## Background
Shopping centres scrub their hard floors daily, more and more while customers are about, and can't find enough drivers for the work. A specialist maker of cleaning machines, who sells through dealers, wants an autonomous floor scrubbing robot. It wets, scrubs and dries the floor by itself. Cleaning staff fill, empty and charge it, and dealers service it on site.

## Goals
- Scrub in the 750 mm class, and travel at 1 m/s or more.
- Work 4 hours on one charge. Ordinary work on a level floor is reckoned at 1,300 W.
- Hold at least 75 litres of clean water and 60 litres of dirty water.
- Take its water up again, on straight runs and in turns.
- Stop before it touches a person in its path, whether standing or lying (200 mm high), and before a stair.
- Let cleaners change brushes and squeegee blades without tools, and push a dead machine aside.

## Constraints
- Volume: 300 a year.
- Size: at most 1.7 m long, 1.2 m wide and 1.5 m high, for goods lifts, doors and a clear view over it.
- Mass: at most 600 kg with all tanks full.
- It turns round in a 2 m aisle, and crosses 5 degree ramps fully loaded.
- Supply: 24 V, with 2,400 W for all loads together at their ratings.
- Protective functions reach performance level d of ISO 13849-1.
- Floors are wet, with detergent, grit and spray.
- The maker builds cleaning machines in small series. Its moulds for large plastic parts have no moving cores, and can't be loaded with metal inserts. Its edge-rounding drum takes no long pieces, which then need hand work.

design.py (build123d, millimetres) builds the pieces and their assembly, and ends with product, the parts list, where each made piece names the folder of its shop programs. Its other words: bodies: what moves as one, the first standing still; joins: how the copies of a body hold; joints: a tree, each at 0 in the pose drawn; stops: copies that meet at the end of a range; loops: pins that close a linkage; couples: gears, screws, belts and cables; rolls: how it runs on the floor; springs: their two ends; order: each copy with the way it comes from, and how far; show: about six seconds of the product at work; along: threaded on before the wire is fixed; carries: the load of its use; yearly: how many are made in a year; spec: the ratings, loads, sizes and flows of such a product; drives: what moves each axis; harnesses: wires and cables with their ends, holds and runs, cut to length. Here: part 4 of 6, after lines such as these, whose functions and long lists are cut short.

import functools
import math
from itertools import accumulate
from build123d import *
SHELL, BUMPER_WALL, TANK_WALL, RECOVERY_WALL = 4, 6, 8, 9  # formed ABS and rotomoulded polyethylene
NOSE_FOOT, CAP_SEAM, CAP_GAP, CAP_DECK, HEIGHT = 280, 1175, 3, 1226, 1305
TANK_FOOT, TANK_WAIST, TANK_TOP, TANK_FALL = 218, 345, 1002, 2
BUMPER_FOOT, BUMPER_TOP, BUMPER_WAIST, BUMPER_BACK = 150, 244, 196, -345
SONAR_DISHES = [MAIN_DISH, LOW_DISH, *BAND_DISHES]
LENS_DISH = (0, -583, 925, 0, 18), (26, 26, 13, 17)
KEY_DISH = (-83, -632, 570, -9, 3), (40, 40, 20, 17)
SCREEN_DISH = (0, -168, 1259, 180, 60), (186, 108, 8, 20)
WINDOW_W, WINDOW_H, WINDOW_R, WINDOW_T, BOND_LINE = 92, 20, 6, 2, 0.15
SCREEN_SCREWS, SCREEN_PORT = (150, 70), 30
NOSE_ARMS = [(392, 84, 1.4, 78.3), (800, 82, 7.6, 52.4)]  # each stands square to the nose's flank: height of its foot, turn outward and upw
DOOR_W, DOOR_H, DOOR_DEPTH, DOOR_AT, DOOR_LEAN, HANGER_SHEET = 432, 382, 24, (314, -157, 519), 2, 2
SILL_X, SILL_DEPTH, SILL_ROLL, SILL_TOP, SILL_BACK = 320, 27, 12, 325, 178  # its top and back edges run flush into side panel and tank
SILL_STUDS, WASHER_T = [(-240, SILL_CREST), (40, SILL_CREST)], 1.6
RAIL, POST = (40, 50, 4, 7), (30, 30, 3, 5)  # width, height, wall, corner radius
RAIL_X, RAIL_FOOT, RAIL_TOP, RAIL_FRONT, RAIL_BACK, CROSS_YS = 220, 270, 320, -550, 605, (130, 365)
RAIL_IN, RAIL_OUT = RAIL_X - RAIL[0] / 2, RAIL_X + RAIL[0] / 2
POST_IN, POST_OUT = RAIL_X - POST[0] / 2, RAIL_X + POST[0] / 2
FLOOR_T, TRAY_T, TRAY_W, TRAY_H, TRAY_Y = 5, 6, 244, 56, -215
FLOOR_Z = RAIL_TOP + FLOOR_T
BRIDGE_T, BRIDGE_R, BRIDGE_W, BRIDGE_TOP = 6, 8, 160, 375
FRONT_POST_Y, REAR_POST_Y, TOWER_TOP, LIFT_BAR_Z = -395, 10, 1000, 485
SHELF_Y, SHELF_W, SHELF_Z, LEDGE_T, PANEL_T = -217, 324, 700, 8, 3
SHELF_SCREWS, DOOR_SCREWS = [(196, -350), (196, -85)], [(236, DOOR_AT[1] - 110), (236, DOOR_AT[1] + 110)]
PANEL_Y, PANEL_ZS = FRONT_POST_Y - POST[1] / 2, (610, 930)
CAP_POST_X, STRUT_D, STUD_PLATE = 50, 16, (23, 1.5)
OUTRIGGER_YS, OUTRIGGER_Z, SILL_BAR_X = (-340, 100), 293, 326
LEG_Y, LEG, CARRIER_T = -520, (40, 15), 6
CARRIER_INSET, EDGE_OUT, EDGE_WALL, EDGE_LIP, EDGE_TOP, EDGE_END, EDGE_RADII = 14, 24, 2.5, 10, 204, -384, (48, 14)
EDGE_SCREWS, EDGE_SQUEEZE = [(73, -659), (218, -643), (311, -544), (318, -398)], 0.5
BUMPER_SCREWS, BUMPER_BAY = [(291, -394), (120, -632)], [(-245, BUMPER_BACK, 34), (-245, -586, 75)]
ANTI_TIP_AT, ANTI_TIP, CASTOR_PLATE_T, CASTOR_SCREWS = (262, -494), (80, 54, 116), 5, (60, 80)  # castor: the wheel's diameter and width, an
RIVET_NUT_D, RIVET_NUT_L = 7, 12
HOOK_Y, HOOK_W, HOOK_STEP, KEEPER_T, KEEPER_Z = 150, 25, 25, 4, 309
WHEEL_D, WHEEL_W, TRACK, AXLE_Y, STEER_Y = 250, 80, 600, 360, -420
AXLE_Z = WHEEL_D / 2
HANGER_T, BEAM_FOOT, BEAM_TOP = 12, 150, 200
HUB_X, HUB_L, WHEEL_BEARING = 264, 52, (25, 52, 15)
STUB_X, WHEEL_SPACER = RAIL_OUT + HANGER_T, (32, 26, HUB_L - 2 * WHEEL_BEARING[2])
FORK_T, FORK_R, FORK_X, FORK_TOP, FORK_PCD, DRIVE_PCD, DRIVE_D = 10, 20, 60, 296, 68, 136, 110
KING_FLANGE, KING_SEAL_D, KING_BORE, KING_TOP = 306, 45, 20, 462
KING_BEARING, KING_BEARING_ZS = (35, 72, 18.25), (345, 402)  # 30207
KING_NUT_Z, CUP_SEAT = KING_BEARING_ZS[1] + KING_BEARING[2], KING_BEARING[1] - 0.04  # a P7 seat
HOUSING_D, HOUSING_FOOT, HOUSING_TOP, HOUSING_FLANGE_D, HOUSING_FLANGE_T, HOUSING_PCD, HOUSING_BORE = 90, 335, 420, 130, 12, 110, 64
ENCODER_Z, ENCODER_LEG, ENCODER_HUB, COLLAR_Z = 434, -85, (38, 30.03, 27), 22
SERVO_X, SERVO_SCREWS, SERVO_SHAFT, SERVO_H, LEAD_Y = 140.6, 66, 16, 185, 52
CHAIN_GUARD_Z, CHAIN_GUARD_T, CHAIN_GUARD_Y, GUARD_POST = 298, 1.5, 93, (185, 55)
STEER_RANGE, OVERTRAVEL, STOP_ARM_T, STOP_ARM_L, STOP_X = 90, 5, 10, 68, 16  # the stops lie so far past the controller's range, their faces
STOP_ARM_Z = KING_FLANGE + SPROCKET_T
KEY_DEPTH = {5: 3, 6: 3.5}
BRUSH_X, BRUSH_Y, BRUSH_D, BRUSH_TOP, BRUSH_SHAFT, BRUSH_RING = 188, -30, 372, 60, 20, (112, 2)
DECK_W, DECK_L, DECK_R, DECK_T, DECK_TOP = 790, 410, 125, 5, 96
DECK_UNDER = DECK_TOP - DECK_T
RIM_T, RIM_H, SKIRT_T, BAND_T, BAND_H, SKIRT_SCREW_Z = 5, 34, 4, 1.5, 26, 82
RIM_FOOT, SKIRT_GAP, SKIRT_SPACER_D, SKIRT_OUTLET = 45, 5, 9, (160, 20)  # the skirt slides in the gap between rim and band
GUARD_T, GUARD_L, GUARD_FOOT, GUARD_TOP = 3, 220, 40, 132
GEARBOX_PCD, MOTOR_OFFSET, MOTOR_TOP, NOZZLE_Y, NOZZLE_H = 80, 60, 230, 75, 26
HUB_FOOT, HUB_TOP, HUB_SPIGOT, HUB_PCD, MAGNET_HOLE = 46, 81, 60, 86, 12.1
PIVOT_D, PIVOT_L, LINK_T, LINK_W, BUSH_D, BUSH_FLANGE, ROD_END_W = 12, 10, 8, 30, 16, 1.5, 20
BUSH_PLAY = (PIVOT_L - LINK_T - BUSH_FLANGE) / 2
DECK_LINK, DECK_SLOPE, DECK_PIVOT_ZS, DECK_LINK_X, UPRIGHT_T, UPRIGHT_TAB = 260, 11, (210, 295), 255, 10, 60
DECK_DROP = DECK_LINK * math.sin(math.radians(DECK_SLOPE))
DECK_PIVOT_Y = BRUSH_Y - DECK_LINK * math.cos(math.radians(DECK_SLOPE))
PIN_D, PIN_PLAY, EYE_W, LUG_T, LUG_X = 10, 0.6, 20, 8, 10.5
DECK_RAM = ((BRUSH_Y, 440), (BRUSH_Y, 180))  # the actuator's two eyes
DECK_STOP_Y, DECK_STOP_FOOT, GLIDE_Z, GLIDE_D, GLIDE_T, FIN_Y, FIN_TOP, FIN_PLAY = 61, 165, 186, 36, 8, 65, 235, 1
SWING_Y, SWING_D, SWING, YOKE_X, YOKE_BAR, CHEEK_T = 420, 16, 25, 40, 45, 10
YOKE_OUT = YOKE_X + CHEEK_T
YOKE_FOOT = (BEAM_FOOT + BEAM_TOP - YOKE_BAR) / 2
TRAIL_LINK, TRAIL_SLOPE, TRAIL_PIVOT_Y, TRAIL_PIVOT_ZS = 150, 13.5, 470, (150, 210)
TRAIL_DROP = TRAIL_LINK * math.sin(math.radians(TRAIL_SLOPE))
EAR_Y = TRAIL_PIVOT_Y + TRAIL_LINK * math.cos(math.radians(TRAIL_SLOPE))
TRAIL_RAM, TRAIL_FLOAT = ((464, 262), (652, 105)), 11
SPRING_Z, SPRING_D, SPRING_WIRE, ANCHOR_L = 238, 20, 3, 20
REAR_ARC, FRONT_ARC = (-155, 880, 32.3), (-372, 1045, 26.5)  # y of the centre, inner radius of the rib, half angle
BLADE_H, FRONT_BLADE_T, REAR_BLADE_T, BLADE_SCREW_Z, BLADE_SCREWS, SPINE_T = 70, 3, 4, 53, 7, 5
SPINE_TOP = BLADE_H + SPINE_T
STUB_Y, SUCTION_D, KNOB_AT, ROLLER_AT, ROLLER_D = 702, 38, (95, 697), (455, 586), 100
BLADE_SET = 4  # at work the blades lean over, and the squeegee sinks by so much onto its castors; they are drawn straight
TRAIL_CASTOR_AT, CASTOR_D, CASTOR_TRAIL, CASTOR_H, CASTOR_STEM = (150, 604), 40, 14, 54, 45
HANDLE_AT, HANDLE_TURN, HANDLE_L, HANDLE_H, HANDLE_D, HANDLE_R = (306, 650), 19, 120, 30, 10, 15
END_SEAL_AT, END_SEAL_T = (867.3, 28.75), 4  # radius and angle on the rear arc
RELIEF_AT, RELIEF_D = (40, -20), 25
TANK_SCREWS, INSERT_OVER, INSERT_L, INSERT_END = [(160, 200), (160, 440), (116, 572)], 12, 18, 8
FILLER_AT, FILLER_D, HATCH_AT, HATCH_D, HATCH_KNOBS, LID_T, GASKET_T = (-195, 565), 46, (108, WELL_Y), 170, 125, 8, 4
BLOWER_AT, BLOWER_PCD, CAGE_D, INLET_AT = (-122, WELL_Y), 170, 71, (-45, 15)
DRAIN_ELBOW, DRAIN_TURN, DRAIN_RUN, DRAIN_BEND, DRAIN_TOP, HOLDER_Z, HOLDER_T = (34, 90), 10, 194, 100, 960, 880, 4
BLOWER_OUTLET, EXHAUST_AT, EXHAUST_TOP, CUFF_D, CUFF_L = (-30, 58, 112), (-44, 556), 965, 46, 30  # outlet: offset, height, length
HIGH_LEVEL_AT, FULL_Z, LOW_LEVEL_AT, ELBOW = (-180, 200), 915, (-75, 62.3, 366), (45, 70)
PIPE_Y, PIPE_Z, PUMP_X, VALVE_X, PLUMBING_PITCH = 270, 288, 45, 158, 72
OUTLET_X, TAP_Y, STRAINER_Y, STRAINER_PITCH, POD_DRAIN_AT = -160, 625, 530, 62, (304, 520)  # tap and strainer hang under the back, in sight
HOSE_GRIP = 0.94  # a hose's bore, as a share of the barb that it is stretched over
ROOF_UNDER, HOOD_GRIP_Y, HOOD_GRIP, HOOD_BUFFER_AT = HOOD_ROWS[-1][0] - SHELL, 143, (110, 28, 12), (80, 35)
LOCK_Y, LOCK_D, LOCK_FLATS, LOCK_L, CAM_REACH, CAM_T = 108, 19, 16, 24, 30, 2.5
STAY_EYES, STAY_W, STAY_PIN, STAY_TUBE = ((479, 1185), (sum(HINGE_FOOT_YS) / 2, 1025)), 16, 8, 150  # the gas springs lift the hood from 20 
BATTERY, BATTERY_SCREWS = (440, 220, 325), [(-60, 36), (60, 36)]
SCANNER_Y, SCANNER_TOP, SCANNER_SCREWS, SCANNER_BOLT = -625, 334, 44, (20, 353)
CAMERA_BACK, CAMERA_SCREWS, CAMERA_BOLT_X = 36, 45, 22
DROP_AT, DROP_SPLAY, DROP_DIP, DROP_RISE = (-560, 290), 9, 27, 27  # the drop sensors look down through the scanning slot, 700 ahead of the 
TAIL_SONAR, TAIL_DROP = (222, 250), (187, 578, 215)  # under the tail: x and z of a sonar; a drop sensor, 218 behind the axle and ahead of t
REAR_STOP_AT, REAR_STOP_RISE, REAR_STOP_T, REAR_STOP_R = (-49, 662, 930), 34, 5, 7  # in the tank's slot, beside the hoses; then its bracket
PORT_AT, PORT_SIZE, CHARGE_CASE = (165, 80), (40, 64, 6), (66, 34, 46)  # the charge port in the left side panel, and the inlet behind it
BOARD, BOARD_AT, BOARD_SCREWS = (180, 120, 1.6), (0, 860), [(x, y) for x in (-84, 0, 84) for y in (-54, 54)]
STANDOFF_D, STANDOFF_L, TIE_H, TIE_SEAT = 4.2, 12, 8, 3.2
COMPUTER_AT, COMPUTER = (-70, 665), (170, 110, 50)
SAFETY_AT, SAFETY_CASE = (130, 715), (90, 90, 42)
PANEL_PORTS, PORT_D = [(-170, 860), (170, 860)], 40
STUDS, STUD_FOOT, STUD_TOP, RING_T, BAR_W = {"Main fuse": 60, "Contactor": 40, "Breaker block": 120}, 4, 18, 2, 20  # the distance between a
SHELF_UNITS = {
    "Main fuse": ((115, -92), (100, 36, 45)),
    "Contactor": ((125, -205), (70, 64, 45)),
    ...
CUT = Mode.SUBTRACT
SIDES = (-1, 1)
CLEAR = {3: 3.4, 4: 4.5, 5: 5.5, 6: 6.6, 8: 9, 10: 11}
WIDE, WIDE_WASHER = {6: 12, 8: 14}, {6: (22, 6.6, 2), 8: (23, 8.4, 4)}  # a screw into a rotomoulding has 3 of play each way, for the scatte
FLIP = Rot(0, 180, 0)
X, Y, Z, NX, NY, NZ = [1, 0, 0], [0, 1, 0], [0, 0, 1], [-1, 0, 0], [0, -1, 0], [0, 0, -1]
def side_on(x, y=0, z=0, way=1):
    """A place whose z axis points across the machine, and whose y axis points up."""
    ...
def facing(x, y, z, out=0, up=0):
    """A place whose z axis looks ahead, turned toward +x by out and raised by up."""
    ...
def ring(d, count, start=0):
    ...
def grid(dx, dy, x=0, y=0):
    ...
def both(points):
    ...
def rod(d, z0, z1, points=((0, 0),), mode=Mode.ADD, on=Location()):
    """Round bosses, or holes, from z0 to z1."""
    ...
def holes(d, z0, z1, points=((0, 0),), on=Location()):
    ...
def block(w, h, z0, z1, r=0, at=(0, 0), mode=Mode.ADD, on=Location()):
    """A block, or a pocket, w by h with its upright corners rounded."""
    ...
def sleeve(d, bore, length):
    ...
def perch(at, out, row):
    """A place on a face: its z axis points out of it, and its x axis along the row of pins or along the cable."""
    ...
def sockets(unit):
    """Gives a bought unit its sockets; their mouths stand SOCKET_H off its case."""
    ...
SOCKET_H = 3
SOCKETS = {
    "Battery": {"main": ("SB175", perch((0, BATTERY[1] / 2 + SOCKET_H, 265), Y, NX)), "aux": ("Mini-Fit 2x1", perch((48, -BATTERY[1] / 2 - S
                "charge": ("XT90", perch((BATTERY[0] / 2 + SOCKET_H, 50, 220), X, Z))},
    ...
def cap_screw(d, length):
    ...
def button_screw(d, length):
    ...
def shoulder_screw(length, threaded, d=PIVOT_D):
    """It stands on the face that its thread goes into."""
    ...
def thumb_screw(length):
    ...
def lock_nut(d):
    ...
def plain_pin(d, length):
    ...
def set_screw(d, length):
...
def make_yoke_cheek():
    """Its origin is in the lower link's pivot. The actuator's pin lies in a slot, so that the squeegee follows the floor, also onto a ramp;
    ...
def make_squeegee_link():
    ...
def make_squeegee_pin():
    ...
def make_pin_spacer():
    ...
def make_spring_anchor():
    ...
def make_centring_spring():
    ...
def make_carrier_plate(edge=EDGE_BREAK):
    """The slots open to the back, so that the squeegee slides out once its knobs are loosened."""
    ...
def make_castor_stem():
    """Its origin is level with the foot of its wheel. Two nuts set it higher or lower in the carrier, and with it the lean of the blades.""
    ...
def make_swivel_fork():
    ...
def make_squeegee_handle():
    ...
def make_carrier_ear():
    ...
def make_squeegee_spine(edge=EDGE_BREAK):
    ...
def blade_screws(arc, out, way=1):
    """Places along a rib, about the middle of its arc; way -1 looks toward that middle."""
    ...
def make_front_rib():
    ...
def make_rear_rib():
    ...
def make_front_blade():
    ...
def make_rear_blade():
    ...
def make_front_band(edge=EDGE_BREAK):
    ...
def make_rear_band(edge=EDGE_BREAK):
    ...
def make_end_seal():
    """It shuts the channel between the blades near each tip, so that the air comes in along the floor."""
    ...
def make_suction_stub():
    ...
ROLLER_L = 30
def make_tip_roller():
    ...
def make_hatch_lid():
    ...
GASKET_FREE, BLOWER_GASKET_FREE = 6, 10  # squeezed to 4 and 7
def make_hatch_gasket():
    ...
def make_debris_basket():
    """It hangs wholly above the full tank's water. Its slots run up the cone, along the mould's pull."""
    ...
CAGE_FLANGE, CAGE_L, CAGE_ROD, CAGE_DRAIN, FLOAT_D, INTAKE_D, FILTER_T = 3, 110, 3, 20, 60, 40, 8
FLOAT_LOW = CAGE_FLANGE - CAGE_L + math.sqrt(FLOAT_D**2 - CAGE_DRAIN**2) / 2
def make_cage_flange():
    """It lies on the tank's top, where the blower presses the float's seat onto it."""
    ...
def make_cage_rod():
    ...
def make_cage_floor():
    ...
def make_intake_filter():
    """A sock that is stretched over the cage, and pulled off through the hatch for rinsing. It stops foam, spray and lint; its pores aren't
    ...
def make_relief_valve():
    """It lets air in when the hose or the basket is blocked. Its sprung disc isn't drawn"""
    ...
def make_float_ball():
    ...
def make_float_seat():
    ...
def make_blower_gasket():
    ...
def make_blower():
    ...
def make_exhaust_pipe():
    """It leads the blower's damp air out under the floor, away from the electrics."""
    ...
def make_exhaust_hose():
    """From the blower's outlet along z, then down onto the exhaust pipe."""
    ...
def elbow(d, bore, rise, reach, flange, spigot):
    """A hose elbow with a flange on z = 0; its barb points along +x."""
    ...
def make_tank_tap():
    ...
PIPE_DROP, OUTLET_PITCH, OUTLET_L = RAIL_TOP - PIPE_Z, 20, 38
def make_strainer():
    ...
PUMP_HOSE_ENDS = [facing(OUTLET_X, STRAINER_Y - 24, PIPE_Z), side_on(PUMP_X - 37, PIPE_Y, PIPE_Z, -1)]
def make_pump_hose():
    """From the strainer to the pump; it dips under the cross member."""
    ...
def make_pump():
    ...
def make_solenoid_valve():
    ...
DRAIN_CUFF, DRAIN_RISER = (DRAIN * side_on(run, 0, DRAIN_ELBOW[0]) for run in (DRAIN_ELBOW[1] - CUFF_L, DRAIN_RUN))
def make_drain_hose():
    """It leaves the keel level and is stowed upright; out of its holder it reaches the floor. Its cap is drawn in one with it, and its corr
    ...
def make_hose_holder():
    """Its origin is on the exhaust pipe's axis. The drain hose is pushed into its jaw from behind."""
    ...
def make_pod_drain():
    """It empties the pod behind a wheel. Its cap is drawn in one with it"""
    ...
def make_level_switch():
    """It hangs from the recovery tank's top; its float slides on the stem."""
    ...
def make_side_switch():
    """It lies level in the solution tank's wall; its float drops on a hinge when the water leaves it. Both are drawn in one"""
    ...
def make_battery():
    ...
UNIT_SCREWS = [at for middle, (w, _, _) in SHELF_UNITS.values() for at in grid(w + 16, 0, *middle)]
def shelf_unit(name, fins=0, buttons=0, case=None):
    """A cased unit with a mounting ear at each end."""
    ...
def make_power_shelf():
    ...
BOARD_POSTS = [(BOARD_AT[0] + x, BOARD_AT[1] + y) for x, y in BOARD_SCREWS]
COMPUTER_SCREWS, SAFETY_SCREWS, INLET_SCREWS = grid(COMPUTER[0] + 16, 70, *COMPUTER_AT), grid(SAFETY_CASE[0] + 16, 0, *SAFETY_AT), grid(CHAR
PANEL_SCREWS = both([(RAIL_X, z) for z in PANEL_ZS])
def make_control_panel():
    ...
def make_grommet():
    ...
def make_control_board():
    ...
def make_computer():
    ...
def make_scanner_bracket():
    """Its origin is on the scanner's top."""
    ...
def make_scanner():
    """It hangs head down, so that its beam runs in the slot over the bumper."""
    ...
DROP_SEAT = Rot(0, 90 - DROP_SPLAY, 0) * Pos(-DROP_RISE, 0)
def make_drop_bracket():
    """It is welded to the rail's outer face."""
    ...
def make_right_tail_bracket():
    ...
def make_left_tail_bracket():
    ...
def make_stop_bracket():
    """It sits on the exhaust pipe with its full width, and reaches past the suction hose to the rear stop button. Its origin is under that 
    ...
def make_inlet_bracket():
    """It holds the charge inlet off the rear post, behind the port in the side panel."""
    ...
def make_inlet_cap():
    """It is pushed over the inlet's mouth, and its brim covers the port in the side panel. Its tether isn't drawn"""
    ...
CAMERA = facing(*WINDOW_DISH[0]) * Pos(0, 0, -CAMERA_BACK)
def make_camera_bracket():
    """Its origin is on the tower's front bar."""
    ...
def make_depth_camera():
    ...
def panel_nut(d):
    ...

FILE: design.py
def make_screen():
    w, h, r, _ = SCREEN_DISH[1]
    with BuildPart() as part:
        block(w - 2, h - 2, 0, 8, r - 1)
        block(154, 86, 7.5, 8, 2, mode=CUT)
        holes(4, 0, 6, grid(*SCREEN_SCREWS))
        rod(SCREEN_PORT - 6, -8, 0)
        sockets("Screen")
    return part.part


def make_tie_mount():
    """The cable runs along x over its saddle, and the tie passes between that and the screw's head."""
    with BuildPart() as part:
        block(12, 16, 0, TIE_H, 2)
        block(5.5, 16, TIE_SEAT, TIE_H - 1.2, mode=CUT)
        holes(8.4, TIE_SEAT, TIE_H)
        holes(CLEAR[4], 0, TIE_SEAT)
    return part.part


def make_tie_pad():
    """It is solvent welded into the dry nose, where a screw would show."""
    with BuildPart() as part:
        block(20, 16, 0, 1.5, 2)
        block(10, 5, 1.5, TIE_H)
        block(5.5, 6, TIE_SEAT, TIE_H - 1.2, mode=CUT)
    return part.part


# ---- Places
def flank(side, x, y, z, thick):
    """A plate that stands along the machine on one side, from x outward."""
    return side_on(x if side > 0 else -x - thick, y, z)


def aimed(eyes, at_ram=False):
    """An actuator's case or its ram, on the line from one eye to the other."""
    (y0, z0), (y1, z1) = eyes
    return side_on(0, *eyes[at_ram]) * Rot(0, 0, math.degrees(math.atan2(z1 - z0, y1 - y0)))


STEER = Pos(0, STEER_Y, 0)
SERVO = Pos(SERVO_X, STEER_Y, 0)
DECK = Pos(0, BRUSH_Y, 0)
DECK_HALVES = [DECK * Rot(0, 0, 180), DECK]
SKIRT_SPACERS = [half * place for half in DECK_HALVES for place in skirt_screws(0, SKIRT_SCREW_Z)]
GLIDES = [side_on(s * RAIL_OUT, DECK_STOP_Y, GLIDE_Z, s) for s in SIDES]
BRUSHES = [Pos(s * BRUSH_X, BRUSH_Y, 0) * Rot(0, 0, 90 + 90 * s) for s in SIDES]
NOZZLES = [DECK * Pos(s * BRUSH_X, NOZZLE_Y, DECK_TOP) * Rot(0, 0, s * 70) for s in SIDES]
HUBS = [side_on(s * HUB_X, AXLE_Y, AXLE_Z, s) for s in SIDES]
WHEEL_BEARINGS = [hub * Pos(0, 0, z) for hub in HUBS for z in (0, HUB_L - WHEEL_BEARING[2])]
KING_BEARINGS = [STEER * Pos(0, 0, KING_BEARING_ZS[0]), STEER * Pos(0, 0, KING_NUT_Z) * FLIP]
DECK_PIVOTS = [side_on(s * DECK_LINK_X, y, z - drop, s) for z in DECK_PIVOT_ZS for s in SIDES for y, drop in ((DECK_PIVOT_Y, 0), (BRUSH_Y, DECK_DROP))]
TRAIL_PIVOTS = [side_on(s * YOKE_OUT, y, z - drop, s) for z in TRAIL_PIVOT_ZS for s in SIDES for y, drop in ((TRAIL_PIVOT_Y, 0), (EAR_Y, TRAIL_DROP))]
LIFT_PINS = [side_on(-LUG_X - LUG_T, *eye) for eye in DECK_RAM]
TRAIL_PINS = [side_on(-YOKE_OUT, *eye) for eye in TRAIL_RAM]
SWING_PIN = Pos(0, SWING_Y, BEAM_TOP + LUG_T) * FLIP
ANTI_TIPS = [Pos(x, y, BUMPER_FOOT - CARRIER_T) for x, y in both([ANTI_TIP_AT])]
TRAIL_CASTORS = [Pos(x, y, BLADE_SET) for x, y in both([TRAIL_CASTOR_AT])]
TRAIL_WHEELS = [place * side_on(0, CASTOR_TRAIL, CASTOR_D / 2) for place in TRAIL_CASTORS]
ROLLERS = [Pos(x, y, SPINE_TOP) for x, y in both([ROLLER_AT])]
FRONT, REAR = Pos(0, FRONT_ARC[0]), Pos(0, REAR_ARC[0])
PANEL = facing(0, PANEL_Y, 0)
PANEL_FACE = PANEL * Pos(0, 0, PANEL_T)
LID_TOP = TANK_TOP + GASKET_T + LID_T
TAP, STRAINER = Pos(OUTLET_X, TAP_Y, FLOOR_Z) * Rot(0, 0, -90) * Rot(180, 0, 0), Pos(OUTLET_X, STRAINER_Y, RAIL_TOP) * Rot(0, 0, -90)
HOSE_L, EDGE_STRIP_Z = 53, BUMPER_FOOT - CARRIER_T - EDGE_LIP + EDGE_SQUEEZE - BAND_T
INLET = Pos(*HATCH_AT, LID_TOP) * Pos(*INLET_AT) * Rot(0, 0, 106)
BLOWER, RELIEF = Pos(*BLOWER_AT, TANK_TOP), Pos(*HATCH_AT, LID_TOP) * Pos(*RELIEF_AT)
SOLUTION_HOSES = [STRAINER * side_on(-24 - HOSE_L, 0, -PIPE_DROP), side_on((PUMP_X + 37 + VALVE_X - 22 - HOSE_L) / 2, PIPE_Y, PIPE_Z)]

STAY_SCREWS = [side_on(s * (STAY_X - out * STAY_W / 2), *eye, s * out) for eye, out in zip(STAY_EYES, (1, -1)) for s in SIDES]
DROP_BRACKETS = [perch((s * RAIL_OUT, *DROP_AT), (s, 0, 0), facing(0, 0, 0, 0, -DROP_DIP).z_axis.direction) for s in SIDES]
DROPS = [*(place * DROP_SEAT for place in DROP_BRACKETS), *(Pos(s * TAIL_DROP[0], *TAIL_DROP[1:]) * FLIP for s in SIDES)]
TAIL_SONARS, REAR_STOP = [facing(s * TAIL_SONAR[0], RAIL_BACK + PANEL_T, TAIL_SONAR[1], 180) for s in SIDES], facing(*REAR_STOP_AT, 180)
DOORS = [side_on(s * DOOR_AT[0], *DOOR_AT[1:], s) * Rot(-DOOR_LEAN, 0, 0) for s in SIDES]
CHARGE_INLET = DOORS[1] * Pos(*PORT_AT, DOOR_DEPTH - SHELL - 2 - SOCKET_H - CHARGE_CASE[2]) * Rot(0, 0, 90)
INLET_BRACKET = perch((CHARGE_INLET.position.X, REAR_POST_Y - POST[1] / 2 - PANEL_T, CHARGE_INLET.position.Z), Y, CHARGE_INLET.z_axis.direction)
GUARD_POSTS = grid(2 * GUARD_POST[0], 2 * GUARD_POST[1], 0, STEER_Y)
CAMERA_BOLTS = grid(2 * CAMERA_BOLT_X, 0, 0, FRONT_POST_Y)
BEHIND, LOCK = Pos(0, 0, -SHELL), Pos(0, LOCK_Y, ROOF_UNDER + SHELL)
LOCK_CAM = LOCK * Pos(0, 0, -LOCK_L - CAM_T - 0.1)
CAP_SEATS = [Pos(x, y, CAP_DECK) for x, y in CAP_SCREWS]
SILL_SEATS = [side_on(s * (SILL_X + SILL_DEPTH - SHELL - BOND_LINE - STUD_PLATE[1]), y, z, -s) for s in SIDES for y, z in SILL_STUDS]
SILL_NUTS = [side_on(s * x, y, z, s * out) for x, out in ((SILL_BAR_X + LEDGE_T, 1), (SILL_BAR_X, -1)) for s in SIDES for y, z in SILL_STUDS]  # one on each side of the bar: they set the sill flush
SONARS = [facing(*place) for place, _ in SONAR_DISHES]
LENS, KEY, SCREEN = facing(*LENS_DISH[0]), facing(*KEY_DISH[0]), facing(*SCREEN_DISH[0])
ON_SHELF = {name: Pos(*at, SHELF_Z + PANEL_T) for name, (at, _) in SHELF_UNITS.items()}
TERMINALS = {(unit, k): ON_SHELF[unit] * Pos(x, y, SHELF_UNITS[unit][1][2] + STUD_FOOT) for unit in STUDS for k, (x, y) in enumerate(grid(STUDS[unit], 0))}
BUS_BARS = [(TERMINALS[a].position, TERMINALS[b].position) for a, b in ((("Main fuse", 1), ("Contactor", 1)), (("Contactor", 0), ("Breaker block", 1)))]
BOOTS = [*(TERMINALS[unit, 0] * Rot(0, 0, 90) for unit in ("Main fuse", "Breaker block")), *(perch(a, Z, b - a) for ends in BUS_BARS for a, b in (ends, ends[::-1]))]
BATTERY_AT, DRIVE_AT, SCANNER_AT = Pos(0, TRAY_Y, RAIL_TOP + TRAY_T), side_on(0, STEER_Y, AXLE_Z), Pos(0, SCANNER_Y, SCANNER_TOP)
PUMP_AT, VALVE_AT, HIGH_LEVEL = Pos(PUMP_X, PIPE_Y, RAIL_TOP), Pos(VALVE_X, PIPE_Y, RAIL_TOP), Pos(*HIGH_LEVEL_AT, TANK_TOP)


def on_panel(x, z, out=NY):
    return "Control panel-1", perch((x, PANEL_Y - PANEL_T * (out == NY), z), out, Z)


def in_nose(*place):
    return "Nose-1", facing(*place) * Rot(180, 0, 90)


TIE_HOSTS = {  # the places of the pieces that are tapped for tie mounts
    "Rail": [facing(s * RAIL_X, RAIL_BACK, (RAIL_FOOT + RAIL_TOP) / 2) for s in SIDES],
    "Cross member": [side_on(-RAIL_IN, y, (RAIL_FOOT + RAIL_TOP) / 2) for y in CROSS_YS],
    "Front post": [Pos(s * RAIL_X, FRONT_POST_Y, BRIDGE_TOP) for s in SIDES],
    "Rear post": [Pos(s * RAIL_X, REAR_POST_Y, RAIL_TOP) for s in SIDES],
    "Tower bar": [side_on(-POST_IN, REAR_POST_Y, z) for z in (LIFT_BAR_Z, TOWER_TOP - POST[1] / 2)],
    "Tower side": [facing(s * RAIL_X, REAR_POST_Y - POST[1] / 2, TOWER_TOP - POST[1]) for s in SIDES],
    "Camera bar": [side_on(-POST_IN, FRONT_POST_Y, TOWER_TOP - POST[1] / 2)],
    "Steering bridge": [STEER * Pos(0, 0, BRIDGE_TOP)],
    "Bumper carrier": [Pos(0, 0, BUMPER_FOOT - CARRIER_T)],
    "Power shelf": [Pos(0, 0, SHELF_Z)],
    "Control panel": [PANEL],
}
TIES = {  # cable tie mounts: the piece that each is screwed to, its place, and the bundle's diameter
    "minus": ("Power shelf-1", perch((25, -130, SHELF_Z + PANEL_T), Z, Y), 10),
    "drive1": (*on_panel(-12, 780, Y), 11), "drive2": (*on_panel(0, 610, Y), 11),
    "servo1": (*on_panel(122, 730, Y), 8), "bus1": (*on_panel(160, 730, Y), 3), "aux1": (*on_panel(48, 620), 6), "aux2": (*on_panel(48, 730), 6),
    "front1": (*on_panel(100, 612), 9.5), "front2": ("Steering bridge-1", perch((80, -474, BRIDGE_TOP), Z, Y), 5.5),
    "front3": ("Front post-1", perch((-RAIL_X, PANEL_Y, 490), NY, Z), 4),
    "edge1": ("Front post-2", perch((RAIL_X, PANEL_Y, 490), NY, Z), 5), "edge2": ("Rail-2", perch((RAIL_OUT, -440, 295), X, Z), 3.5),
    "edge3": ("Bumper carrier-1", perch((225, -385, BUMPER_FOOT - CARRIER_T), NZ, Y), 3.5),
    "data1": ("Steering bridge-1", perch((-150, -474, BRIDGE_TOP), Z, Y), 5.5),
    "usb1": (*on_panel(-218, 770), 8), "usb2": (*on_panel(-212, 895), 8), "usb3": ("Camera bar-1", perch((-190, PANEL_Y, TOWER_TOP - POST[1] / 2), NY, Z), 6.5),
    **{f"body{k}": ("Tower side-1", perch((-POST_IN, y, TOWER_TOP - POST[1]), X, Y), 9) for k, y in ((1, -270), (2, -100))},
    **{f"body{k}": ("Rear post-1", perch((-RAIL_X, REAR_POST_Y + POST[1] / 2, z), Y, Z), 8.5) for k, z in ((3, 840), (4, 660), (5, 480))},
    **{f"body{k}": ("Rail-1", perch((-RAIL_X, y, RAIL_FOOT), NZ, Y), d) for k, y, d in ((6, 190, 6.5), (7, 280, 6.5))},
    **{f"tail{k}": ("Tower side-2", perch((POST_OUT, y, TOWER_TOP - POST[1]), X, Y), 8) for k, y in ((1, -270), (2, -100))},
    **{f"tail{k}": ("Rear post-2", perch((RAIL_X, REAR_POST_Y + POST[1] / 2, z), Y, Z), 8) for k, z in ((3, 840), (4, 660), (5, 480))},
    **{f"tail{k}": ("Rail-2", perch((RAIL_X, y, RAIL_FOOT), NZ, Y), d) for k, y, d in ((6, 190, 7.5), (7, 280, 7.5), (8, 430, 5.5))},
    **{f"cross{k}": ("Cross member-2", perch((x, CROSS_YS[1] + RAIL[0] / 2, RAIL_TOP - 18), Y, X), 5.5) for k, x in ((1, 130), (2, 0), (3, -130))},
    "tail9": ("Rail-1", perch((-RAIL_X, 430, RAIL_FOOT), NZ, Y), 5.5),
    **{f"water{k}": ("Cross member-2", perch((x, CROSS_YS[1] - RAIL[0] / 2, RAIL_FOOT + 16), NY, X), d) for k, x, d in ((1, -130, 6.5), (2, -40, 4))},
    "lift3": ("Cross member-2", perch((-96, CROSS_YS[1] + RAIL[0] / 2, RAIL_FOOT + 16), Y, X), 4.5),  # it keeps the actuator's lead above the centring spring
    "lift1": ("Tower bar-1", perch((-140, REAR_POST_Y, LIFT_BAR_Z + POST[1] / 2), Z, X), 5), "lift2": ("Tower bar-1", perch((-56, REAR_POST_Y - POST[1] / 2, LIFT_BAR_Z), NY, Z), 5),
    "top1": ("Tower bar-2", perch((-185, REAR_POST_Y, TOWER_TOP), Z, Y), 5.5),
    "air1": ("Tower side-2", perch((POST_IN, -220, TOWER_TOP - POST[1]), NX, Y), 10),
    **{f"air{k}": ("Tower bar-2", perch((x, REAR_POST_Y - POST[1] / 2, TOWER_TOP - POST[1] / 2), NY, X), 10) for k, x in ((2, 120), (3, -30))},
    **{f"brush{k}": ("Power shelf-1", perch((s * 125, SHELF_Y + SHELF_W / 2, SHELF_Z - 13), Y, X), 9) for k, s in enumerate(SIDES, 1)},
}
PADS = {
    "nose1": (*in_nose(40, -600.6, 850, 1.9, 13.6), 9), "nose2": (*in_nose(40, -620.8, 760, 1.9, 8.6), 7.5), "nose3": (*in_nose(40, -631.7, 620, 1.9, 3.7), 7), "nose4": (*in_nose(40, -636.8, 500, 1.9, 1.5), 5),
    "sound1": (*in_nose(-110, -611.8, 760, -11.7, 8.3), 3.5),
}

if __name__ == "__main__":
    def copies(piece, places):
        return [place * piece for place in places]

    def spots(points, z=0, on=Location()):
        return [on * Pos(x, y, z) for x, y in points]

    def from_below(points, z, on=Location()):
        return [place * FLIP for place in spots(points, z, on)]

    def inserts(name):
        _, d, places = INSERTS[name]
        return copies(blind_insert(d), places)

    assembly = Compound(children=[
        *copies(make_rail(), TIE_HOSTS["Rail"]),  # Rail
        *copies(make_cross_member(), TIE_HOSTS["Cross member"]),  # Cross member
        *copies(make_axle_hanger(), [flank(s, RAIL_OUT, AXLE_Y, AXLE_Z, HANGER_T) for s in SIDES]),  # Axle hanger
        side_on(-RAIL_OUT, AXLE_Y, (BEAM_FOOT + BEAM_TOP) / 2) * make_axle_beam(),  # Axle beam-1
        *copies(make_swing_lug(), [Pos(0, SWING_Y, z) for z in (BEAM_FOOT - LUG_T, BEAM_TOP)]),  # Swing lug
        *copies(make_link_hanger(), [flank(s, RAIL_OUT, DECK_PIVOT_Y, DECK_PIVOT_ZS[1], DECK_LINK_X - RAIL_OUT) for s in SIDES]),  # Link hanger
        *copies(make_bumper_leg(), [perch((s * RAIL_X, LEG_Y, BUMPER_FOOT), Z, (s * RAIL_X, LEG_Y - SCANNER_Y, 0)) for s in SIDES]),  # Bumper leg
        TIE_HOSTS["Bumper carrier"][0] * make_bumper_carrier(),  # Bumper carrier-1
        *copies(make_outrigger(), [side_on(s * RAIL_OUT, y, OUTRIGGER_Z, s) for s in SIDES for y in OUTRIGGER_YS]),  # Outrigger
        *copies(make_sill_bar(), [flank(s, SILL_BAR_X, 0, OUTRIGGER_Z, LEDGE_T) for s in SIDES]),  # Sill bar
        Pos(0, 0, RAIL_TOP) * make_floor_plate(),  # Floor plate-1
        Pos(0, TRAY_Y, RAIL_TOP) * make_battery_tray(),  # Battery tray-1
        TIE_HOSTS["Steering bridge"][0] * make_steering_bridge(),  # Steering bridge-1
        *copies(make_bridge_end(), [flank(s, RAIL_X, STEER_Y, RAIL_TOP, KEEPER_T) for s in SIDES]),  # Bridge end
        *copies(make_steering_stop(), [side_on(STOP_X + LUG_T * (s > 0), STEER_Y + s * (BRIDGE_W / 2 - BRIDGE_T), RAIL_TOP, -s) for s in SIDES]),  # Steering stop
        *copies(make_front_post(), TIE_HOSTS["Front post"]),  # Front post
        *copies(make_rear_post(), TIE_HOSTS["Rear post"]),  # Rear post
        *copies(make_tower_bar(), TIE_HOSTS["Tower bar"]),  # Tower bar
        TIE_HOSTS["Camera bar"][0] * make_camera_bar(),  # Camera bar-1
        *copies(make_tower_side(), TIE_HOSTS["Tower side"]),  # Tower side
        *copies(make_ledge(), [Pos(-RAIL_X, (FRONT_POST_Y + REAR_POST_Y) / 2, SHELF_Z) * FLIP, Pos(RAIL_X, (FRONT_POST_Y + REAR_POST_Y) / 2, SHELF_Z - LEDGE_T)]),  # Ledge
        *copies(make_lift_lug(), [flank(s, LUG_X, *DECK_RAM[0], LUG_T) for s in SIDES]),  # Lift lug
        *copies(make_crown_post(), spots(CROWN_POSTS, TOWER_TOP)),  # Crown post
        *copies(make_cap_post(), spots(CAP_SCREWS, TOWER_TOP)),  # Cap post
        *copies(make_lower_nose_arm(), [arm_foot(s, *NOSE_ARMS[0]) for s in SIDES]),  # Lower nose arm
        *copies(make_upper_nose_arm(), [arm_foot(s, *NOSE_ARMS[1]) for s in SIDES]),  # Upper nose arm
        *copies(make_guard_post(), from_below(GUARD_POSTS, BRIDGE_TOP - BRIDGE_T)),  # Guard post
        *copies(make_panel_keeper(), [Pos(s * SILL_BAR_X, DOOR_AT[1] + s * k * HOOK_Y, KEEPER_Z) * Rot(0, 0, 90 - 90 * s) for s in SIDES for k in SIDES]),  # Panel keeper
        Pos(*EXHAUST_AT, FLOOR_Z) * make_exhaust_pipe(),  # Exhaust pipe-1
        Pos(*EXHAUST_AT, HOLDER_Z) * make_hose_holder(),  # Hose holder-1
        *copies(make_drop_bracket(), DROP_BRACKETS),  # Drop bracket
        perch((-RAIL_X, RAIL_BACK + PANEL_T, TAIL_DROP[2]), Z, Y) * make_right_tail_bracket(),  # Right tail bracket-1
        perch((RAIL_X, RAIL_BACK + PANEL_T, TAIL_DROP[2]), Z, Y) * make_left_tail_bracket(),  # Left tail bracket-1
        Pos(0, 0, -REAR_STOP_RISE) * perch(REAR_STOP_AT, Z, Y) * make_stop_bracket(),  # Stop bracket-1
        INLET_BRACKET * make_inlet_bracket(),  # Inlet bracket-1

        *copies(make_stub_axle(), [side_on(s * STUB_X, AXLE_Y, AXLE_Z, s) for s in SIDES]),  # Stub axle
        *copies(lock_nut(20), [side_on(s * RAIL_OUT, AXLE_Y, AXLE_Z, -s) for s in SIDES]),  # Axle nut
        *copies(make_rear_wheel(), HUBS),  # Rear wheel
        *copies(sleeve(33.6, 25, 15), WHEEL_BEARINGS),  # Wheel bearing inner ring
        *copies(sleeve(52, 33.7, 15), WHEEL_BEARINGS),  # Wheel bearing outer ring
        *copies(make_wheel_spacer(), [hub * Pos(0, 0, WHEEL_BEARING[2]) for hub in HUBS]),  # Wheel spacer
        *copies(sleeve(30, 17, 3), [hub * Pos(0, 0, HUB_L) for hub in HUBS]),  # Wheel washer
        *copies(lock_nut(16), [hub * Pos(0, 0, HUB_L + 3) for hub in HUBS]),  # Wheel nut
        *copies(castor_fork(*ANTI_TIP), ANTI_TIPS),  # Anti-tip castor
        *copies(castor_wheel(*ANTI_TIP[:2]), [place * side_on(0, 0, ANTI_TIP[0] / 2 - ANTI_TIP[2]) for place in ANTI_TIPS]),  # Anti-tip wheel
        *copies(button_screw(6, 10), from_below(ANTI_TIP_SCREWS, BUMPER_FOOT - CARRIER_T - CASTOR_PLATE_T)),  # Castor screw

        STEER * Pos(0, 0, BRIDGE_TOP) * make_bearing_housing(),  # Bearing housing-1
        *copies(cap_screw(6, 20), spots(ring(HOUSING_PCD, 6, 30), BRIDGE_TOP + HOUSING_FLANGE_T, STEER)),  # Housing screw
        *copies(make_bearing_cup(), KING_BEARINGS),  # Bearing cup
        *copies(make_bearing_cone(), KING_BEARINGS),  # Bearing cone
        STEER * Pos(0, 0, HOUSING_FOOT + 1) * sleeve(KING_BEARING[1] + 0.3, KING_SEAL_D, 8),  # Kingpin seal-1
        STEER * Pos(0, 0, FORK_TOP) * make_kingpin(),  # Kingpin-1
        STEER * Pos(0, 0, KING_NUT_Z) * make_kingpin_nut(),  # Kingpin nut-1
        STEER * Pos(0, 0, FORK_TOP) * make_fork(),  # Fork-1
        STEER * Pos(0, 0, KING_FLANGE) * Rot(0, 0, 180) * make_sprocket(),  # Sprocket-1
        STEER * Pos(0, 0, STOP_ARM_Z) * make_stop_arm(),  # Stop arm-1
        *copies(cap_screw(10, 35), spots(ring(FORK_PCD, 4, 45), STOP_ARM_Z + STOP_ARM_T, STEER)),  # Fork screw
        DRIVE_AT * make_drive_unit(),  # Drive unit-1
        DRIVE_AT * BRAKE_SEAT * make_brake_lever(),  # Brake lever-1
        DRIVE_AT * make_drive_wheel(),  # Drive wheel-1
        *copies(cap_screw(8, 20), spots(ring(DRIVE_PCD, 6), FORK_X + FORK_T, DRIVE_AT)),  # Drive screw
        SERVO * Pos(0, 0, BRIDGE_TOP) * make_steering_servo(),  # Steering servo-1
        SERVO * Pos(0, 0, KING_FLANGE) * make_servo_shaft(),  # Servo shaft-1
        SERVO * side_on(SERVO_SHAFT / 2 - KEY_DEPTH[5], 0, KING_FLANGE + 13) * key(5, 20),  # Pinion key-1
        SERVO * Pos(0, 0, KING_FLANGE) * make_pinion(),  # Pinion-1
        SERVO * side_on(SERVO_SHAFT / 2 - KEY_DEPTH[5] + 15, 0, KING_FLANGE + 16) * set_screw(4, 10),  # Pinion set screw-1
        STEER * Pos(0, 0, KING_FLANGE) * make_chain(),  # Chain-1
        *copies(make_chain_guard(), [STEER * Pos(0, 0, CHAIN_GUARD_Z) * Rot(0, 0, turn) for turn in (180, 0)]),  # Chain guard
        *copies(button_screw(6, 10), from_below(GUARD_POSTS, CHAIN_GUARD_Z)),  # Chain guard screw
        *copies(cap_screw(6, 16), spots(grid(SERVO_SCREWS, SERVO_SCREWS), BRIDGE_TOP + 8, SERVO)),  # Servo screw
        STEER * Pos(0, 0, BRIDGE_TOP) * make_steering_encoder(),  # Steering encoder-1
        STEER * Pos(0, 0, ENCODER_Z) * make_encoder_hub(),  # Encoder hub-1
        STEER * side_on(-15 - 5, 0, ENCODER_Z + COLLAR_Z, -1) * set_screw(4, 5),  # Encoder set screw-1
        STEER * Pos(ENCODER_LEG, 0, BRIDGE_TOP + 2) * cap_screw(6, 10),  # Encoder screw-1

        DECK * Pos(0, 0, DECK_UNDER) * make_deck_plate(),  # Deck plate-1
        *copies(make_deck_rim(), DECK_HALVES),  # Deck rim
        *copies(make_deck_upright(), [flank(s, DECK_LINK_X - UPRIGHT_T, BRUSH_Y, DECK_TOP, UPRIGHT_T) for s in SIDES]),  # Deck upright
        *copies(make_deck_lug(), [flank(s, LUG_X, *DECK_RAM[1], LUG_T) for s in SIDES]),  # Deck lug
        *copies(make_deck_fin(), [Pos(0, FIN_Y) * Rot(0, 0, 90 - 90 * s) * facing(0, UPRIGHT_T / 2, 0) for s in SIDES]),  # Deck fin
        *copies(make_deck_stop(), [Pos(s * RAIL_X, DECK_STOP_Y, DECK_STOP_FOOT) * Rot(0, 0, 90 - 90 * s) for s in SIDES]),  # Deck stop
        *copies(make_deck_glide(), GLIDES),  # Deck glide
        DECK_HALVES[1] * make_deck_skirt(),  # Deck skirt-1
        DECK_HALVES[0] * make_rear_skirt(),  # Rear skirt-1
        *copies(sleeve(SKIRT_SPACER_D, 5.3, SKIRT_GAP), SKIRT_SPACERS),  # Skirt spacer
        *copies(make_skirt_band(), DECK_HALVES),  # Skirt band
        *copies(button_screw(5, 12), [half * place for half in DECK_HALVES for place in skirt_screws(SKIRT_GAP + BAND_T, SKIRT_SCREW_Z)[:4]]),  # Skirt screw
        *copies(make_side_guard(), [half * side_on(DECK_W / 2 + SKIRT_GAP + BAND_T, 0, SKIRT_SCREW_Z) for half in DECK_HALVES]),  # Side guard
        *copies(button_screw(5, 16), [half * place for half in DECK_HALVES for place in skirt_screws(SKIRT_GAP + BAND_T + GUARD_T, SKIRT_SCREW_Z)[4:]]),  # Guard screw
        *copies(make_brush_motor(), [place * Pos(0, 0, DECK_TOP) for place in BRUSHES]),  # Brush motor
        *copies(cap_screw(8, 16), [at for place in BRUSHES for at in from_below(ring(GEARBOX_PCD, 4, 45), DECK_UNDER, place)]),  # Gearbox screw
        *copies(make_brush_shaft(), BRUSHES),  # Brush shaft
        *copies(key(6, 25), [place * side_on(BRUSH_SHAFT / 2 - KEY_DEPTH[6], 0, 64.5) for place in BRUSHES]),  # Hub key
        *copies(make_brush_hub(), BRUSHES),  # Brush hub
        *copies(plain_pin(8.1, 24), [at for place in BRUSHES for at in spots(ring(HUB_PCD, 3), BRUSH_TOP - 14, place)]),  # Drive pin
        *copies(plain_pin(12, 10), [at for place in BRUSHES for at in spots(ring(HUB_PCD - 2, 3, 60), BRUSH_TOP, place)]),  # Hub magnet
        *copies(sleeve(28, 8.4, 2), [place * Pos(0, 0, HUB_FOOT - 2) for place in BRUSHES]),  # Hub washer
        *copies(cap_screw(8, 16), [place * Pos(0, 0, HUB_FOOT - 2) * FLIP for place in BRUSHES]),  # Hub screw
        *copies(make_brush(), BRUSHES),  # Brush
        *copies(make_brush_ring(), [place * Pos(0, 0, BRUSH_TOP - BRUSH_RING[1]) for place in BRUSHES]),  # Brush ring
        *copies(make_nozzle(), NOZZLES),  # Nozzle
        *copies(hex_nut(12), [place * Pos(0, 0, -DECK_T) * FLIP for place in NOZZLES]),  # Nozzle nut
        *copies(turnbuckle(DECK_LINK), [side_on(s * (DECK_LINK_X + ROD_END_W / 2), DECK_PIVOT_Y, DECK_PIVOT_ZS[0]) * Rot(0, 0, -DECK_SLOPE) for s in SIDES]),  # Deck rod
        *copies(make_deck_link(), [flank(s, DECK_LINK_X + BUSH_FLANGE + BUSH_PLAY, DECK_PIVOT_Y, DECK_PIVOT_ZS[1], LINK_T) * Rot(0, 0, -DECK_SLOPE) for s in SIDES]),  # Deck link
        *copies(make_link_bush(), [place * Pos(0, 0, BUSH_PLAY) for place in DECK_PIVOTS[4:] + TRAIL_PIVOTS[4:]]),  # Link bush
        *copies(shoulder_screw(PIVOT_L, 10), DECK_PIVOTS[4:] + TRAIL_PIVOTS[4:]),  # Pivot screw
        *copies(shoulder_screw(ROD_END_W, 10), DECK_PIVOTS[:4] + TRAIL_PIVOTS[:4]),  # Rod screw
        *copies(make_actuator(), [aimed(DECK_RAM), aimed(TRAIL_RAM)]),  # Actuator
        *copies(make_ram(), [aimed(DECK_RAM, True), aimed(TRAIL_RAM, True)]),  # Ram
        *copies(make_lift_pin(), LIFT_PINS),  # Lift pin
        *copies(e_clip(PIN_D), [*(pin * Pos(0, 0, LIFT_GRIP) for pin in LIFT_PINS), *(pin * Pos(0, 0, TRAIL_GRIP) * Rot(0, 0, 180) for pin in TRAIL_PINS)]),  # Pin clip

        Pos(0, SWING_Y, YOKE_FOOT) * make_yoke_block(),  # Yoke block-1
        *copies(make_yoke_cheek(), [flank(s, YOKE_X, TRAIL_PIVOT_Y, TRAIL_PIVOT_ZS[0], CHEEK_T) for s in SIDES]),  # Yoke cheek
        *copies(make_swing_bush(), [Pos(0, SWING_Y, YOKE_FOOT - SWING_FLANGE), Pos(0, SWING_Y, YOKE_FOOT + YOKE_BAR + SWING_FLANGE) * FLIP]),  # Swing bush
        SWING_PIN * make_swing_pin(),  # Swing pin-1
        SWING_PIN * Pos(0, 0, SWING_GRIP) * Rot(0, 0, 90) * e_clip(SWING_D),  # Swing clip-1
        *copies(make_spring_anchor(), [side_on(s * x, TRAIL_PIVOT_Y, SPRING_Z, s * way) for s in SIDES for x, way in ((YOKE_OUT, 1), (RAIL_OUT, -1))]),  # Spring anchor
        *copies(make_centring_spring(), [side_on(s * (YOKE_OUT + ANCHOR_L), TRAIL_PIVOT_Y, SPRING_Z, s) for s in SIDES]),  # Centring spring
        *copies(turnbuckle(TRAIL_LINK), [side_on(s * (YOKE_OUT + ROD_END_W / 2), TRAIL_PIVOT_Y, TRAIL_PIVOT_ZS[0]) * Rot(0, 0, -TRAIL_SLOPE) for s in SIDES]),  # Squeegee rod
        *copies(make_squeegee_link(), [flank(s, YOKE_OUT + BUSH_FLANGE + BUSH_PLAY, TRAIL_PIVOT_Y, TRAIL_PIVOT_ZS[1], LINK_T) * Rot(0, 0, -TRAIL_SLOPE) for s in SIDES]),  # Squeegee link
        *copies(make_squeegee_pin(), TRAIL_PINS),  # Squeegee pin
        *copies(make_pin_spacer(), [side_on(s * (YOKE_X - 0.2), *eye, -s) for eye in TRAIL_RAM for s in SIDES]),  # Pin spacer
        Pos(0, 0, SPINE_TOP) * make_carrier_plate(),  # Carrier plate-1
        *copies(make_carrier_ear(), [flank(s, YOKE_X, EAR_Y, SPINE_TOP + CARRIER_T, CHEEK_T) for s in SIDES]),  # Carrier ear
        *copies(make_castor_stem(), TRAIL_CASTORS),  # Squeegee castor
        *copies(make_swivel_fork(), TRAIL_CASTORS),  # Swivel fork

        *copies(castor_wheel(CASTOR_D), TRAIL_WHEELS),  # Squeegee wheel
        *copies(hex_nut(10), from_below(both([TRAIL_CASTOR_AT]), SPINE_TOP)),  # Height nut
        *copies(lock_nut(10), spots(both([TRAIL_CASTOR_AT]), SPINE_TOP + CARRIER_T)),  # Castor nut
        Pos(0, 0, BLADE_H) * make_squeegee_spine(),  # Squeegee spine-1
        FRONT * make_front_rib(),  # Front rib-1
        REAR * make_rear_rib(),  # Rear rib-1
        Pos(0, STUB_Y, SPINE_TOP) * make_suction_stub(),  # Suction stub-1
        *copies(make_squeegee_handle(), [Pos(s * HANDLE_AT[0], HANDLE_AT[1], SPINE_TOP) * Rot(0, 0, -s * HANDLE_TURN) for s in SIDES]),  # Squeegee handle
        *copies(weld_nut(8), spots(both([KNOB_AT]), BLADE_H)),  # Knob nut
        *copies(weld_nut(10), [place * Pos(0, 0, -SPINE_T) * Rot(0, 0, -s * END_SEAL_AT[1]) for s, place in zip(SIDES, ROLLERS)]),  # Roller nut
        *copies(make_end_seal(), [REAR * Rot(0, 0, -s * END_SEAL_AT[1]) * side_on(-END_SEAL_T / 2, END_SEAL_AT[0]) for s in SIDES]),  # End seal
        FRONT * make_front_blade(),  # Front blade-1
        REAR * make_rear_blade(),  # Rear blade-1
        FRONT * make_front_band(),  # Front band-1
        REAR * make_rear_band(),  # Rear band-1
        *copies(thumb_screw(12), [*(FRONT * at for at in blade_screws(FRONT_ARC, -FRONT_BLADE_T - BAND_T, -1)), *(REAR * at for at in blade_screws(REAR_ARC, RIM_T + REAR_BLADE_T + BAND_T))]),  # Blade screw
        *copies(make_tip_roller(), [place * Pos(0, 0, 0.2) for place in ROLLERS]),  # Tip roller
        *copies(shoulder_screw(ROLLER_L, 16), ROLLERS),  # Roller screw
        *copies(star_knob(20), spots(both([KNOB_AT]), SPINE_TOP + CARRIER_T)),  # Squeegee knob

        Pos(0, 0, 0) * make_solution_tank(),  # Solution tank-1
        *inserts("Tank insert"),  # Tank insert
        *copies(sleeve(*WIDE_WASHER[8]), from_below(both(TANK_SCREWS), RAIL_TOP) + from_below(both(BUMPER_SCREWS), BUMPER_FOOT - CARRIER_T)),  # Wide washer
        *copies(cap_screw(8, 20), from_below(both(TANK_SCREWS), RAIL_TOP - WIDE_WASHER[8][2])),  # Tank screw
        TAP * make_tank_tap(),  # Tank tap-1
        *copies(make_pod_drain(), POD_DRAINS),  # Pod drain
        Pos(*FILLER_AT, TANK_TOP) * bung(FILLER_D, 58, 14),  # Filler cap-1
        *copies(bung(12, 26, 3), TANK_PLUGS),  # Vent plug
        *inserts("Buffer insert"),  # Buffer insert
        *copies(make_corner_buffer(), CORNER_BUFFERS),  # Corner buffer
        LOW_LEVEL * make_side_switch(),  # Side switch-1
        LOW_LEVEL * bung(22, 28, 4, 12),  # Side switch grommet-1
        HIGH_LEVEL * make_level_switch(),  # Level switch-1
        HIGH_LEVEL * bung(22, 28, 4, 12, RECOVERY_WALL),  # Switch grommet-1
        STRAINER * make_strainer(),  # Strainer-1
        PUMP_AT * make_pump(),  # Pump-1
        VALVE_AT * make_solenoid_valve(),  # Solenoid valve-1
        *copies(cap_screw(4, 10), from_below(PLUMBING_SCREWS, RAIL_TOP - 6)),  # Plumbing screw
        *copies(sleeve(18, 12 * HOSE_GRIP, HOSE_L), SOLUTION_HOSES),  # Solution hose
        Pos(0, 0, 0) * make_pump_hose(),  # Pump hose-1
        *copies(hose_clamp(18), [*(place * Pos(0, 0, z) * Rot(0, 0, 90) for place in SOLUTION_HOSES for z in (3, HOSE_L - 12)), *(place * Pos(0, 0, 3) * Rot(0, 0, 90) for place in PUMP_HOSE_ENDS)]),  # Hose clamp
        Pos(0, 0, 0) * make_recovery_tank(),  # Recovery tank-1
        *inserts("Hatch insert"),  # Hatch insert
        *inserts("Blower insert"),  # Blower insert
        DRAIN * elbow(SUCTION_D, 32, *DRAIN_ELBOW, 48, RECOVERY_WALL),  # Drain elbow-1
        Pos(0, 0, 0) * make_drain_hose(),  # Drain hose-1
        Pos(*HATCH_AT, TANK_TOP) * make_debris_basket(),  # Debris basket-1
        Pos(*HATCH_AT, TANK_TOP + GASKET_T - GASKET_FREE) * make_hatch_gasket(),  # Hatch gasket-1
        Pos(*HATCH_AT, TANK_TOP + GASKET_T) * make_hatch_lid(),  # Hatch lid-1
        *copies(sleeve(18, 8.4, GASKET_T), spots(HATCH_STUDS, TANK_TOP)),  # Lid spacer
        INLET * elbow(SUCTION_D, 32, *ELBOW, 48, LID_T),  # Inlet elbow-1
        RELIEF * make_relief_valve(),  # Relief valve-1
        RELIEF * Pos(0, 0, -LID_T) * panel_nut(RELIEF_D),  # Relief nut-1
        *copies(star_knob(24), spots(HATCH_STUDS, LID_TOP)),  # Hatch knob
        BLOWER * make_cage_flange(),  # Cage flange-1
        *copies(make_cage_rod(), spots(ring(CAGE_D - CAGE_ROD - 0.4, 4), CAGE_FLANGE - CAGE_L, BLOWER)),  # Cage rod
        Pos(*BLOWER_AT, TANK_TOP - CAGE_L) * make_cage_floor(),  # Cage floor-1
        BLOWER * make_intake_filter(),  # Intake filter-1
        Pos(*BLOWER_AT, TANK_TOP + FLOAT_LOW) * make_float_ball(),  # Float ball-1
        BLOWER * Pos(0, 0, CAGE_FLANGE) * make_float_seat(),  # Float seat-1
        BLOWER * Pos(0, 0, CAGE_FLANGE + GASKET_T - BLOWER_GASKET_FREE) * make_blower_gasket(),  # Blower gasket-1
        BLOWER * make_blower(),  # Blower-1
        BLOWER * EXHAUST * make_exhaust_hose(),  # Exhaust hose-1
        *copies(hose_clamp(CUFF_D), [DRAIN_CUFF * Pos(0, 0, 14) * Rot(0, 0, 90), BLOWER * EXHAUST * Pos(0, 0, BLOWER_OUTLET[2] - 18)]),  # Cuff clamp
        *copies(cap_screw(6, 25), spots(BLOWER_FEET, TANK_TOP + 14)),  # Blower screw

        BATTERY_AT * make_battery(),  # Battery-1
        *copies(cap_screw(8, 16), [facing(x, TRAY_Y + TRAY_W / 2, RAIL_TOP + z, 180) for x, z in BATTERY_SCREWS]),  # Battery screw
        TIE_HOSTS["Power shelf"][0] * make_power_shelf(),  # Power shelf-1
        *copies(cap_screw(6, 10), spots(both(SHELF_SCREWS), SHELF_Z + PANEL_T)),  # Shelf screw
        ON_SHELF["Main fuse"] * shelf_unit("Main fuse"),  # Main fuse-1
        ON_SHELF["Contactor"] * shelf_unit("Contactor"),  # Contactor-1
        ON_SHELF["Breaker block"] * shelf_unit("Breaker block", buttons=4),  # Breaker block-1
        ON_SHELF["Traction driver"] * shelf_unit("Traction driver", fins=6),  # Traction driver-1
        ON_SHELF["Brush driver"] * shelf_unit("Brush driver", fins=6),  # Brush driver-1
        CHARGE_INLET * shelf_unit("Charge inlet", case=CHARGE_CASE),  # Charge inlet-1
        *copies(cap_screw(5, 10), spots(INLET_SCREWS, 4, CHARGE_INLET)),  # Inlet screw
        CHARGE_INLET * SOCKETS["Charge inlet"]["charger"][1] * make_inlet_cap(),  # Inlet cap-1
        PANEL_FACE * Pos(*SAFETY_AT) * shelf_unit("Safety controller", case=SAFETY_CASE),  # Safety controller-1
        *copies(sleeve(RIVET_NUT_D, 5, RIVET_NUT_L), [*from_below(PANEL_SCREWS, 0, PANEL), *from_below(CAMERA_BOLTS, TOWER_TOP), *from_below(COMPUTER_SCREWS + SAFETY_SCREWS, 0, PANEL_FACE), *from_below(UNIT_SCREWS, SHELF_Z + PANEL_T)]),  # Rivet nut
        *copies(cap_screw(5, 16), spots(UNIT_SCREWS, SHELF_Z + PANEL_T + 4) + spots(SAFETY_SCREWS, 4, PANEL_FACE)),  # Unit screw
        PANEL * make_control_panel(),  # Control panel-1
        *copies(button_screw(5, 16), [*spots(PANEL_SCREWS, 0, PANEL_FACE), *spots(CAMERA_BOLTS, TOWER_TOP + PANEL_T)]),  # Tower screw
        *copies(make_grommet(), spots(PANEL_PORTS, 0, PANEL)),  # Grommet
        *copies(sleeve(STANDOFF_D, 3, STANDOFF_L), spots(BOARD_POSTS, 0, PANEL)),  # Standoff
        PANEL * Pos(*BOARD_AT, STANDOFF_L) * make_control_board(),  # Control board-1
        *copies(cap_screw(3, 8), spots(BOARD_POSTS, STANDOFF_L + BOARD[2], PANEL)),  # Board screw
        PANEL_FACE * Pos(*COMPUTER_AT) * make_computer(),  # Computer-1
        *copies(cap_screw(5, 16), spots(COMPUTER_SCREWS, 3, PANEL_FACE)),  # Computer screw
        SCANNER_AT * make_scanner_bracket(),  # Scanner bracket-1
        *copies(cap_screw(6, 10), [facing(x, STEER_Y - BRIDGE_W / 2 - PANEL_T, z) for x, z in both([SCANNER_BOLT])]),  # Bracket screw
        SCANNER_AT * make_scanner(),  # Scanner-1
        *copies(cap_screw(4, 10), spots(grid(SCANNER_SCREWS, SCANNER_SCREWS, 0, SCANNER_Y), SCANNER_TOP + PANEL_T)),  # Scanner screw
        Pos(0, FRONT_POST_Y, TOWER_TOP) * make_camera_bracket(),  # Camera bracket-1
        CAMERA * make_depth_camera(),  # Depth camera-1
        *copies(cap_screw(3, 8), from_below(grid(CAMERA_SCREWS, 0), -PANEL_T, CAMERA)),  # Camera screw
